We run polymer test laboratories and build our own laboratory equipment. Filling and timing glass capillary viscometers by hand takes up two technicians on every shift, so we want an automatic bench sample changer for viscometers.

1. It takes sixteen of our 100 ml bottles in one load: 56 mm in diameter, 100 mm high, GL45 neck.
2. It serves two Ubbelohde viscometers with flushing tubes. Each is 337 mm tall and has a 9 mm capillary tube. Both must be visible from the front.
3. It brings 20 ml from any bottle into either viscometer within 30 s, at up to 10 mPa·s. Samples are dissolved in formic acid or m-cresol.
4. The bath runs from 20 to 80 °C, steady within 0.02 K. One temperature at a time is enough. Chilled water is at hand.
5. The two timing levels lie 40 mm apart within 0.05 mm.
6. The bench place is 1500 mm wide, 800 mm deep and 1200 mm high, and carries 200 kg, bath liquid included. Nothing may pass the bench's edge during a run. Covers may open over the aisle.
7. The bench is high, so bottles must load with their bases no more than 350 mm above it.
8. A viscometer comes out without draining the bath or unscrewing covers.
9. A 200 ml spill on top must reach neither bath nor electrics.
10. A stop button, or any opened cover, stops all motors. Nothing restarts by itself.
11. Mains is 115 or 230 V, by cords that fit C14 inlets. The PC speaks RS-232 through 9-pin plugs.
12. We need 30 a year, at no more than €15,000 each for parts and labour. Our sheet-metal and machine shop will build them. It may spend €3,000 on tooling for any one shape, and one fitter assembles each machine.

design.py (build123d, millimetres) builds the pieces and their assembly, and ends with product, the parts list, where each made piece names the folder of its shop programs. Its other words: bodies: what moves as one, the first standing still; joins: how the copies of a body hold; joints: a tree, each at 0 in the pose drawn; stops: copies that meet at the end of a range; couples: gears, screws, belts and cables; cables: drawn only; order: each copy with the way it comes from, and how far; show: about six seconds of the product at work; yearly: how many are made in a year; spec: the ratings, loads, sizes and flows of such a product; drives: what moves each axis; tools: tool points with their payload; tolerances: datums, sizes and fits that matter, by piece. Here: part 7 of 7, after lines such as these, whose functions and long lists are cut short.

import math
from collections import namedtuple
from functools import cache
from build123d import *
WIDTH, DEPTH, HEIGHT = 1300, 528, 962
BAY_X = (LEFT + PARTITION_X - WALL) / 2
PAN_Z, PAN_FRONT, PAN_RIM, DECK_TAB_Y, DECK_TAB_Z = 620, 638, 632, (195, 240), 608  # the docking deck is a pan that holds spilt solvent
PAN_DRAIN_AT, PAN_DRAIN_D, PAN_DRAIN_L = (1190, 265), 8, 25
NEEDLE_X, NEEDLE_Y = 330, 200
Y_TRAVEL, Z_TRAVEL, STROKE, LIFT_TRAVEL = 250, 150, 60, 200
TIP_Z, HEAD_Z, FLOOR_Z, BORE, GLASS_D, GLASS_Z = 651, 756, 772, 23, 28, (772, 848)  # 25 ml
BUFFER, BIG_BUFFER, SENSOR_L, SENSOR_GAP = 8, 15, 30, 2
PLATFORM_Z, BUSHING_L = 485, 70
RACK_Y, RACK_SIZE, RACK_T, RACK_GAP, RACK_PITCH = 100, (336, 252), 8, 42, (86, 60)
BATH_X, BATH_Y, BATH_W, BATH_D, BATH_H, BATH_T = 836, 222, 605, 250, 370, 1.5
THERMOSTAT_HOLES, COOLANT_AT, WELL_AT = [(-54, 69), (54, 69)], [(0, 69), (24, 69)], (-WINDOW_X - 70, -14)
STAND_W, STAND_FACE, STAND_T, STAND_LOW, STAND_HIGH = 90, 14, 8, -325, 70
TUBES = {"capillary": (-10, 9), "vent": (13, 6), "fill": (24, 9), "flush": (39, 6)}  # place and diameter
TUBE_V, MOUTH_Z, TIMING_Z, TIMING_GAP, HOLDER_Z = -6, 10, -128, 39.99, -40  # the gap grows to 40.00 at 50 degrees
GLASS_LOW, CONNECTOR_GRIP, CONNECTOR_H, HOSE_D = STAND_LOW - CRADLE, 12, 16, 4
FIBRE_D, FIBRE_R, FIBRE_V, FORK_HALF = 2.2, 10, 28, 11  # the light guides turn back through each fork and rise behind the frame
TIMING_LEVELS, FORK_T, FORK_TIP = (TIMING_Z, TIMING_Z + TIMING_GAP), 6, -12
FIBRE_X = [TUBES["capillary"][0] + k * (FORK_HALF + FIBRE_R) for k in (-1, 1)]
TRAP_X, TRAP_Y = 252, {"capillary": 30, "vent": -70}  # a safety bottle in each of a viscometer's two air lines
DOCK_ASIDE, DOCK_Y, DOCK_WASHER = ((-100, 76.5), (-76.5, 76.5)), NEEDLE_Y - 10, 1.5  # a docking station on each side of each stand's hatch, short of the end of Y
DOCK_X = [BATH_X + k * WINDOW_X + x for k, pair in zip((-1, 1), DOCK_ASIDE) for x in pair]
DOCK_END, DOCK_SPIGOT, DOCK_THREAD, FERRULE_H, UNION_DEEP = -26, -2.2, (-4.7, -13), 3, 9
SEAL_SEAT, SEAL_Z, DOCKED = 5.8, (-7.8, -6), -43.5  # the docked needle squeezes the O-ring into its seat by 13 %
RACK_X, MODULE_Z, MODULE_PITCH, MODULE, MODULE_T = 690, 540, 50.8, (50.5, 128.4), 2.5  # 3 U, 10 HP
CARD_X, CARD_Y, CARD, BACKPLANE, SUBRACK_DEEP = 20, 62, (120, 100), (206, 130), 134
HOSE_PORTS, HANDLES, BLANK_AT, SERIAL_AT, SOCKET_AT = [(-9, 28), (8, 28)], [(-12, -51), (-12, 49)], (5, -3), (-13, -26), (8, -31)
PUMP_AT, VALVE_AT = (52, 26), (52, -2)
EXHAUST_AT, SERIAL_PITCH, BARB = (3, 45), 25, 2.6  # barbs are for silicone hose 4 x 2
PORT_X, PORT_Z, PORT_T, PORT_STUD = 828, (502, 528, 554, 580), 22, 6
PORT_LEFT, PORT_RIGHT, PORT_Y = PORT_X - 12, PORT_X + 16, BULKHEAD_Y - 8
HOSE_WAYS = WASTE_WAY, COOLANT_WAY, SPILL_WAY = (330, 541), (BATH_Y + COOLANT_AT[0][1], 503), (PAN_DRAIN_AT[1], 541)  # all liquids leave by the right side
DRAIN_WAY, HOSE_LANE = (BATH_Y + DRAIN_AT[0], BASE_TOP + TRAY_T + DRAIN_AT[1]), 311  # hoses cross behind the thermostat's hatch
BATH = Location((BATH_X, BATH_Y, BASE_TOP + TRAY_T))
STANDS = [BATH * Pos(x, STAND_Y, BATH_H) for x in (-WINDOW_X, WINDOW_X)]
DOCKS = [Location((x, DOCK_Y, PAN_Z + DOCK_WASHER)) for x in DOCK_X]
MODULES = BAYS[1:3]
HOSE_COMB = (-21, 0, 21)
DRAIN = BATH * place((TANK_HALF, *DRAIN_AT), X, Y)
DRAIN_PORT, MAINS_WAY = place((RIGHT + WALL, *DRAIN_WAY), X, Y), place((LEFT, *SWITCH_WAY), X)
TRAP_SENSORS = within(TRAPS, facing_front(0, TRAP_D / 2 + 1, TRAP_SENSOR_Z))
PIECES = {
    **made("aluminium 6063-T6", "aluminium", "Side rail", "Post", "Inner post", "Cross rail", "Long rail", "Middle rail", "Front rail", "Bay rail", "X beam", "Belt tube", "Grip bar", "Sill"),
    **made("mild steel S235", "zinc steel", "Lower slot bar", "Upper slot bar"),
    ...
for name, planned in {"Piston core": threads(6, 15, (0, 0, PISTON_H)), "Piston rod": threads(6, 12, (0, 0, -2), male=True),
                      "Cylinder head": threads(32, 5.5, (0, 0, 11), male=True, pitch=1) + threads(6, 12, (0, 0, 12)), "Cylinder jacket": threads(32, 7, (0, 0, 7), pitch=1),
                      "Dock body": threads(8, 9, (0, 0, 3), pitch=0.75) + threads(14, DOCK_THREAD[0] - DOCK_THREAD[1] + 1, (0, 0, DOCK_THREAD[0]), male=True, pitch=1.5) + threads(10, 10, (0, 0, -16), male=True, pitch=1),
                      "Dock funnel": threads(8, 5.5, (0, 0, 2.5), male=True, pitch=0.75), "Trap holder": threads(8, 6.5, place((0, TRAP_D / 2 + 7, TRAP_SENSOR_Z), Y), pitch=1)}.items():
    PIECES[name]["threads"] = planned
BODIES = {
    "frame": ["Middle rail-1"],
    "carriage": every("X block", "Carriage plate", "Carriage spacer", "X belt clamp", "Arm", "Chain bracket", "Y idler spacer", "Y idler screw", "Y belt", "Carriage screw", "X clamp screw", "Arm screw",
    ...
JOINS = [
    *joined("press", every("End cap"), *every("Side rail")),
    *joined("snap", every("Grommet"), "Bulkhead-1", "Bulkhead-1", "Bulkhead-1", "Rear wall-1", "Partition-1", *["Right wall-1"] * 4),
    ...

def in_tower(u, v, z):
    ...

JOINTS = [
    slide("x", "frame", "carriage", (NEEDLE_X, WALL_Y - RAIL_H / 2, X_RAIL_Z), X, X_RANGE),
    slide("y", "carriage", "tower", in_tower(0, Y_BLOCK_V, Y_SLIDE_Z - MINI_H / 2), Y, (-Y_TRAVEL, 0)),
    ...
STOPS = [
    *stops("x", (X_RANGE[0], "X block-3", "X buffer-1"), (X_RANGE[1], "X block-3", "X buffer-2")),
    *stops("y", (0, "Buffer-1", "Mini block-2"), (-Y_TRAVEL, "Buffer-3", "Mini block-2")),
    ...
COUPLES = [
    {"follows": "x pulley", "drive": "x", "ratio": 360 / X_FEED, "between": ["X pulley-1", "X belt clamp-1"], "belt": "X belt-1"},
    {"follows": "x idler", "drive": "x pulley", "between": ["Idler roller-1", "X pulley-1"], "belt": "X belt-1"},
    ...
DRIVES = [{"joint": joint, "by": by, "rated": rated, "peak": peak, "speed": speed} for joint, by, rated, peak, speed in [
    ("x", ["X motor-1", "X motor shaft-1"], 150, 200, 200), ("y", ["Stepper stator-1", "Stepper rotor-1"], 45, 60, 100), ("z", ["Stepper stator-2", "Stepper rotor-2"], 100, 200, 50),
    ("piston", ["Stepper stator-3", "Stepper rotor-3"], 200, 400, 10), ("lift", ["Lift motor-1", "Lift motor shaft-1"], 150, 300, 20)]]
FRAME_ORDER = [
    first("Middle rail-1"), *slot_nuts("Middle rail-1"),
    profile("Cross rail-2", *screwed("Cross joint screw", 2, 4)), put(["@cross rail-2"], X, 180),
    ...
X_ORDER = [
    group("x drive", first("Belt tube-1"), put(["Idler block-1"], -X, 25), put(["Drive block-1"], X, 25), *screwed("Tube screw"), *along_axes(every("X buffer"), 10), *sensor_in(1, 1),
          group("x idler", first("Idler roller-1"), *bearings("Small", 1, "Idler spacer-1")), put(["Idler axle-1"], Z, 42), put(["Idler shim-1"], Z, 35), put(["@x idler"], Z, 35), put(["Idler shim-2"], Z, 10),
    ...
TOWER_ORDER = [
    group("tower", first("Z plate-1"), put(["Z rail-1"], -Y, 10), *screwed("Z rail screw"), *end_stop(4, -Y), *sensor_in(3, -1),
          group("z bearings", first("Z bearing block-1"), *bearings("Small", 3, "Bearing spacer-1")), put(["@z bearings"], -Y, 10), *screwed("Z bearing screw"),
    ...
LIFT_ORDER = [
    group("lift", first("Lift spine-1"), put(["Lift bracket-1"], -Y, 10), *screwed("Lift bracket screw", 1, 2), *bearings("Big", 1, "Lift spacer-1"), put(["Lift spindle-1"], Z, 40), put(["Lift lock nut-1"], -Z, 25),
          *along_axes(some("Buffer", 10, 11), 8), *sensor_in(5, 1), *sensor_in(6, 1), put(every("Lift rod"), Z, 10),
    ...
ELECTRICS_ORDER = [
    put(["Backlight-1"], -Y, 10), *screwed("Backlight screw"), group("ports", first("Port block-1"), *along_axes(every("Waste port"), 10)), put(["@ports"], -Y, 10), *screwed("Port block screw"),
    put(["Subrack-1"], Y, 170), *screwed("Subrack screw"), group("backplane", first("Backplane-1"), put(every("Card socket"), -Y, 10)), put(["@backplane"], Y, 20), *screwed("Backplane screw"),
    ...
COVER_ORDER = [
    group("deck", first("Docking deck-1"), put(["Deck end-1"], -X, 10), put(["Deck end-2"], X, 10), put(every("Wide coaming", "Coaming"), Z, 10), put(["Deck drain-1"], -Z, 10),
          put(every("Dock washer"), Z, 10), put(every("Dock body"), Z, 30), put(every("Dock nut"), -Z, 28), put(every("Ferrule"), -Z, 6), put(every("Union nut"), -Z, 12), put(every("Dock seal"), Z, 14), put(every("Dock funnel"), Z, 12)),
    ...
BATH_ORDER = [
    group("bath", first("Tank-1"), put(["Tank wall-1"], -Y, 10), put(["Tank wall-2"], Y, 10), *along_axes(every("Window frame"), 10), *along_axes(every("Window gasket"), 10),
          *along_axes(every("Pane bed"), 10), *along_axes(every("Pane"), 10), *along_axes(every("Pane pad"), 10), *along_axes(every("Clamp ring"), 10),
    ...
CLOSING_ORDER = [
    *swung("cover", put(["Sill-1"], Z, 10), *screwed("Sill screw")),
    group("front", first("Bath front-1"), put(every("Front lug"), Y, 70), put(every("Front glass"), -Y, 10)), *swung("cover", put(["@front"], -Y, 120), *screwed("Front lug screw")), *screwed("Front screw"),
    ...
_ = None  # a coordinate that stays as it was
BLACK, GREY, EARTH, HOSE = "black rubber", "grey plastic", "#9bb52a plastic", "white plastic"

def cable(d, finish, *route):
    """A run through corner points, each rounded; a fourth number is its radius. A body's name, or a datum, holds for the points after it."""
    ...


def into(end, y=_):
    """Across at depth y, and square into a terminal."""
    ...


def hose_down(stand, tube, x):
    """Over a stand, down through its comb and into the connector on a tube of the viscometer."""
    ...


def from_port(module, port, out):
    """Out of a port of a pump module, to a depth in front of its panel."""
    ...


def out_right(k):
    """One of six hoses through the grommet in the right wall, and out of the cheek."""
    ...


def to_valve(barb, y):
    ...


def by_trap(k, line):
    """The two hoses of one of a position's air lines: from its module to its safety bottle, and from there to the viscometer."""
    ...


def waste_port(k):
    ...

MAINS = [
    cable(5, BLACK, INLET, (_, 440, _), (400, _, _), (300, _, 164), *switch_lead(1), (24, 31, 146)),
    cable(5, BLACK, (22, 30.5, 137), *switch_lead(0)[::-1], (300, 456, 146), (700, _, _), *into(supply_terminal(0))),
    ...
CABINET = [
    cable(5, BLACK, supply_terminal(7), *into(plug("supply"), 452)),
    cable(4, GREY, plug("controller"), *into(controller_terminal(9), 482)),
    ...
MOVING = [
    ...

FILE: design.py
    *[cable(3, GREY, TRAP_SENSORS[2 * k + n], (0, SENSOR_L + 2, 0), *[(_, SENSOR_L + 14, _), (32 * side, SENSOR_L + 24, _)] * n, Location(), (_, HOSE_LANE + 6 + 4 * n, _),
            MODULES[k], (SOCKET_AT[0] + 40 * side, _, -58), (SOCKET_AT[0], -62, SOCKET_AT[1] - 4), (_, -MODULE_T - 38, SOCKET_AT[1])) for k, side in enumerate((-1, 1)) for n in range(2)],
]
IN_MODULES = [run for module in MODULES for run in (
    cable(4, GREY, module, (SERIAL_AT[0], 9 - MODULE_T, SERIAL_AT[1]), (_, 40, _), (_, 64, -42), (CARD_X, _, _)),
    cable(4, GREY, module, (SOCKET_AT[0], 11.5, SOCKET_AT[1]), (_, 20, _), (0, 40, -42), (CARD_X, _, _)),
    cable(2, GREY, module, (CARD_X - 10, PUMP_AT[0] + 42, PUMP_AT[1]), (_, 104, _), (-4, _, 6), (_, 78, _), (CARD_X, _, _)),
    cable(2, GREY, module, (CARD_X - 12, VALVE_AT[0] + 16, VALVE_AT[1] - 4), (_, 78, -8), (CARD_X, _, _)),
    *[cable(4, HOSE, module, (x, 11.5, z), (_, 17, _), *to_valve(tube, 20)) for (x, z), tube in zip(HOSE_PORTS, ("capillary", "vent"))],
    cable(4, HOSE, module, (CARD_X - 10, PUMP_AT[0] - 23, PUMP_AT[1] - 6), (_, 21, _), *to_valve("suction", 21)),
    cable(4, HOSE, module, (CARD_X - 10, PUMP_AT[0] - 23, PUMP_AT[1] + 6), (_, 15, _), *to_valve("outlet", 15)),
    cable(4, HOSE, module, (EXHAUST_AT[0], 11.5, EXHAUST_AT[1]), (_, 22, _), *to_valve("exhaust", 22)))]
# Bundles of 30 um glass fibres in a PTFE sheath, two to each timing level: they bear 200 degrees and a bend of R 8. They carry light and no current
LIGHT_GUIDES = [cable(FIBRE_D, BLACK, stand, (TUBES["capillary"][0] + side * (TUBES["capillary"][1] / 2 + 0.3), TUBE_V, TIMING_Z + k * TIMING_GAP), (x, _, _, FIBRE_R), (_, FIBRE_V + 1.2 - 2.4 * k, _, FIBRE_R), (_, _, STAND_HIGH))
                for stand in STANDS for k in range(2) for side, x in zip((-1, 1), FIBRE_X)]
# Hoses for air and liquid, drawn as cables
HOSES = [
    *[run for k in range(2) for line in TRAP_Y for run in by_trap(k, line)],
    *[cable(HOSE_D, HOSE, dock, (0, 0, DOCK_END + 7), (_, _, -58), (30, -14, _), stand, (HOSE_COMB[2], _, _), (_, -14.2, 98), *hose_down(stand, "fill", HOSE_COMB[2])) for dock, stand in zip(DOCKS[::2], STANDS)],
    *[cable(HOSE_D, HOSE, dock, (0, 0, DOCK_END + 7), (_, _, -66), Location(), (_, HOSE_LANE, _), *into(waste_port(2 + k))) for k, dock in enumerate(DOCKS[1::2])],
    *[cable(HOSE_D, HOSE, stand, (TUBES["flush"][0], TUBE_V, MOUTH_Z + 5), (_, _, 58), (66, _, _), (_, 40, 78), Location(), (_, HOSE_LANE, _), *into(waste_port(k))) for k, stand in enumerate(STANDS)],
    *[cable(HOSE_D, HOSE, (PORT_RIGHT + 4, PORT_Y, z), (900, _, _), *out_right(k)) for k, z in zip((4, 5, 0, 1), PORT_Z)],
    *[cable(HOSE_D, HOSE, *from_port(module, EXHAUST_AT, 42 - 6 * k), (60, _, 56 + 5 * k), Location(), (900, _, _), *out_right(3 - k)) for k, module in enumerate(MODULES)],
    *[cable(8, HOSE, BATH, (*at, BATH_H + 16), Location(), (_, _, COOLANT_WAY[1] + 4.5 * k), (WIDTH, _, _)) for at, k in zip(COOLANT_AT, (1, -1))],
    cable(10, HOSE, (*PAN_DRAIN_AT, PAN_Z - PAN_DRAIN_L), (_, _, SPILL_WAY[1]), (WIDTH, _, _)),
    cable(10, HOSE, DRAIN, (30, 0, 0), DRAIN_PORT, (-12, 0, 0)),
]

# Mains, 115 or 230 V: fused inlet > two-pole switch in the left cheek > power supply, 1.3 A at 230 V. The switch's leads stay inside the cheek and the
#   electrics bay. Both inlets, the supply and the six panels round the bay (back panel, both walls, bulkhead, base plate, back shelf) each have an earth
#   wire to a lug of their own on the gear plate; the spots under the lugs are masked from the anodising.
#   The thermostat has the second inlet, with fuses T 5 A at 230 V and T 10 A at 115 V. The contactor switches both its poles, and its earth core runs on to the inlet.
#   It is set to start with its mains, and has its own switch, cut-out and float switch; it holds the bath at up to 80 degrees, and at 20 or 25 with a chiller on its coil.
# 24 V 10 A from the supply to the interlock board, whose fuses give two rails:
#   logic, 2 A: controller 0.3 A; on the plug "modules" the backlight 0.4 A and the backplane with two pump modules, 0.5 A without their pumps;
#   drives, 6.3 A, through two relays in series. The stop button and the door, flap and cover switches feed all coils, so that each of them stops every motor.
#   Second contacts of the same two relays, also in series, feed the thermostat's contactor 0.13 A and, by cores of their own in the plug "modules", the fan 0.13 A and the air pumps 0.24 A.
#   The controller switches each coil too. A third relay charges the drivers past the second for 0.5 s, through 22 ohm and a resettable fuse of 0.16 A.
#   The controller reads all three contacts and the rail back, and won't start if one has welded, or by itself after a stop.
# X motor 2.8 A: the closed-loop X driver, with its encoder in the same cable. At a lag of 2 mm the driver lets the motor go, and its alarm, a controller input,
#   stops the other axes. Y motor 1.5 A: driver 1, in a trailing cable of its own.
# Z and piston motors 1.5 A each: drivers 2 and 3, in the 16-core trailing cable, which runs through the X and Y chains to the junction board in the tower.
# Proximity switches of X, Y and both ends of the lift: controller inputs. Those of Z and piston, and the lamp: junction board and trailing cable.
# Light barriers, trap sensors, pumps and valves: each on its pump module, which speaks RS-485 to the controller; a wet trap stops the pump without it,
#   and raises the backplane's alarm line, a controller input that stops the piston.
#   The lead screws lock themselves, so there are no brakes.
# Air: capillary and vent tube > a safety bottle each > valve > exhaust hose, directly or through the pump; it leaves with the waste hoses.
# Liquid: needle > docking station > fill tube. Each flushing tube and each waste station drains by the port block and a hose through the right cheek;
#   so does the deck's pan, by a hose of its own. No liquid passes the bulkhead. The waste valves, bottles, vacuum pump and chiller stand outside, and are left out
product = {
    "name": "Viscometer sample changer",
    "yearly": 30,
    "pieces": PIECES,
    "bodies": BODIES,
    "joins": JOINS,
    "joints": JOINTS,
    "stops": STOPS,
    "couples": COUPLES,
    "drives": DRIVES,
    # The rack's payload is the liquid in its sixteen bottles, which are drawn empty.
    "tools": [{"on": "Needle-1", "at": list(in_tower(0, 0, TIP_Z)), "payload_kg": 0.05}, {"on": "Rack floor-1", "at": [BAY_X, RACK_Y, PLATFORM_Z + RACK_T], "payload_kg": 3}],
    "cables": MAINS + CABINET + MOVING + IN_MODULES + LIGHT_GUIDES + HOSES,
    "order": FRAME_ORDER + X_ORDER + TOWER_ORDER + LIFT_ORDER + ELECTRICS_ORDER + COVER_ORDER + BATH_ORDER + CLOSING_ORDER,
    "show": [{"move": {"y": RACK_Y - RACK_PITCH[1] / 2 - NEEDLE_Y}, "seconds": 0.6}, {"move": {"z": -148}, "seconds": 0.7}, {"move": {"piston": STROKE}, "seconds": 0.7}, {"move": {"z": 0}, "seconds": 0.6},
             {"move": {"x": DOCK_X[3] - NEEDLE_X, "y": DOCK_Y - NEEDLE_Y, "lift": -LIFT_TRAVEL}, "seconds": 1.4}, {"move": {"z": DOCKED}, "seconds": 0.4}, {"move": {"piston": 0}, "seconds": 0.7}, {"move": {"z": 0}, "seconds": 0.3},
             {"move": {"x": 0, "y": 0, "lift": 0}, "seconds": 1.2}],
    # The timing levels are 39.99 +-0.03 apart at 20 degrees, which makes 40.00 at 50.
    "tolerances": {"Light fork": {"general": "ISO 2768-mK", "datums": [[0, STAND_FACE, TIMING_Z], [0, STAND_FACE - 4, TIMING_Z - FORK_T / 2]],
                                  "features": [{"at": [TUBES["capillary"][0] + FORK_HALF - 3, TUBE_V, z], "d": FIBRE_D, "size": "H7", "position": 0.03} for z in TIMING_LEVELS]}},
    # 72 kg for the changer, 28 kg for the empty bath and 3 kg for the stands; the watts are without the thermostat
    "spec": {"size": [WIDTH, 620, 1000], "grams": 103000, "volts": 230, "watts": 300,
             "flows": [{"of": "solvent", "bar": 1, "in": list(in_tower(0, 0, TIP_Z + 2)), "out": list(in_tower(0, 0, FLOOR_Z - 2)), "bore": 1.5}]},
}
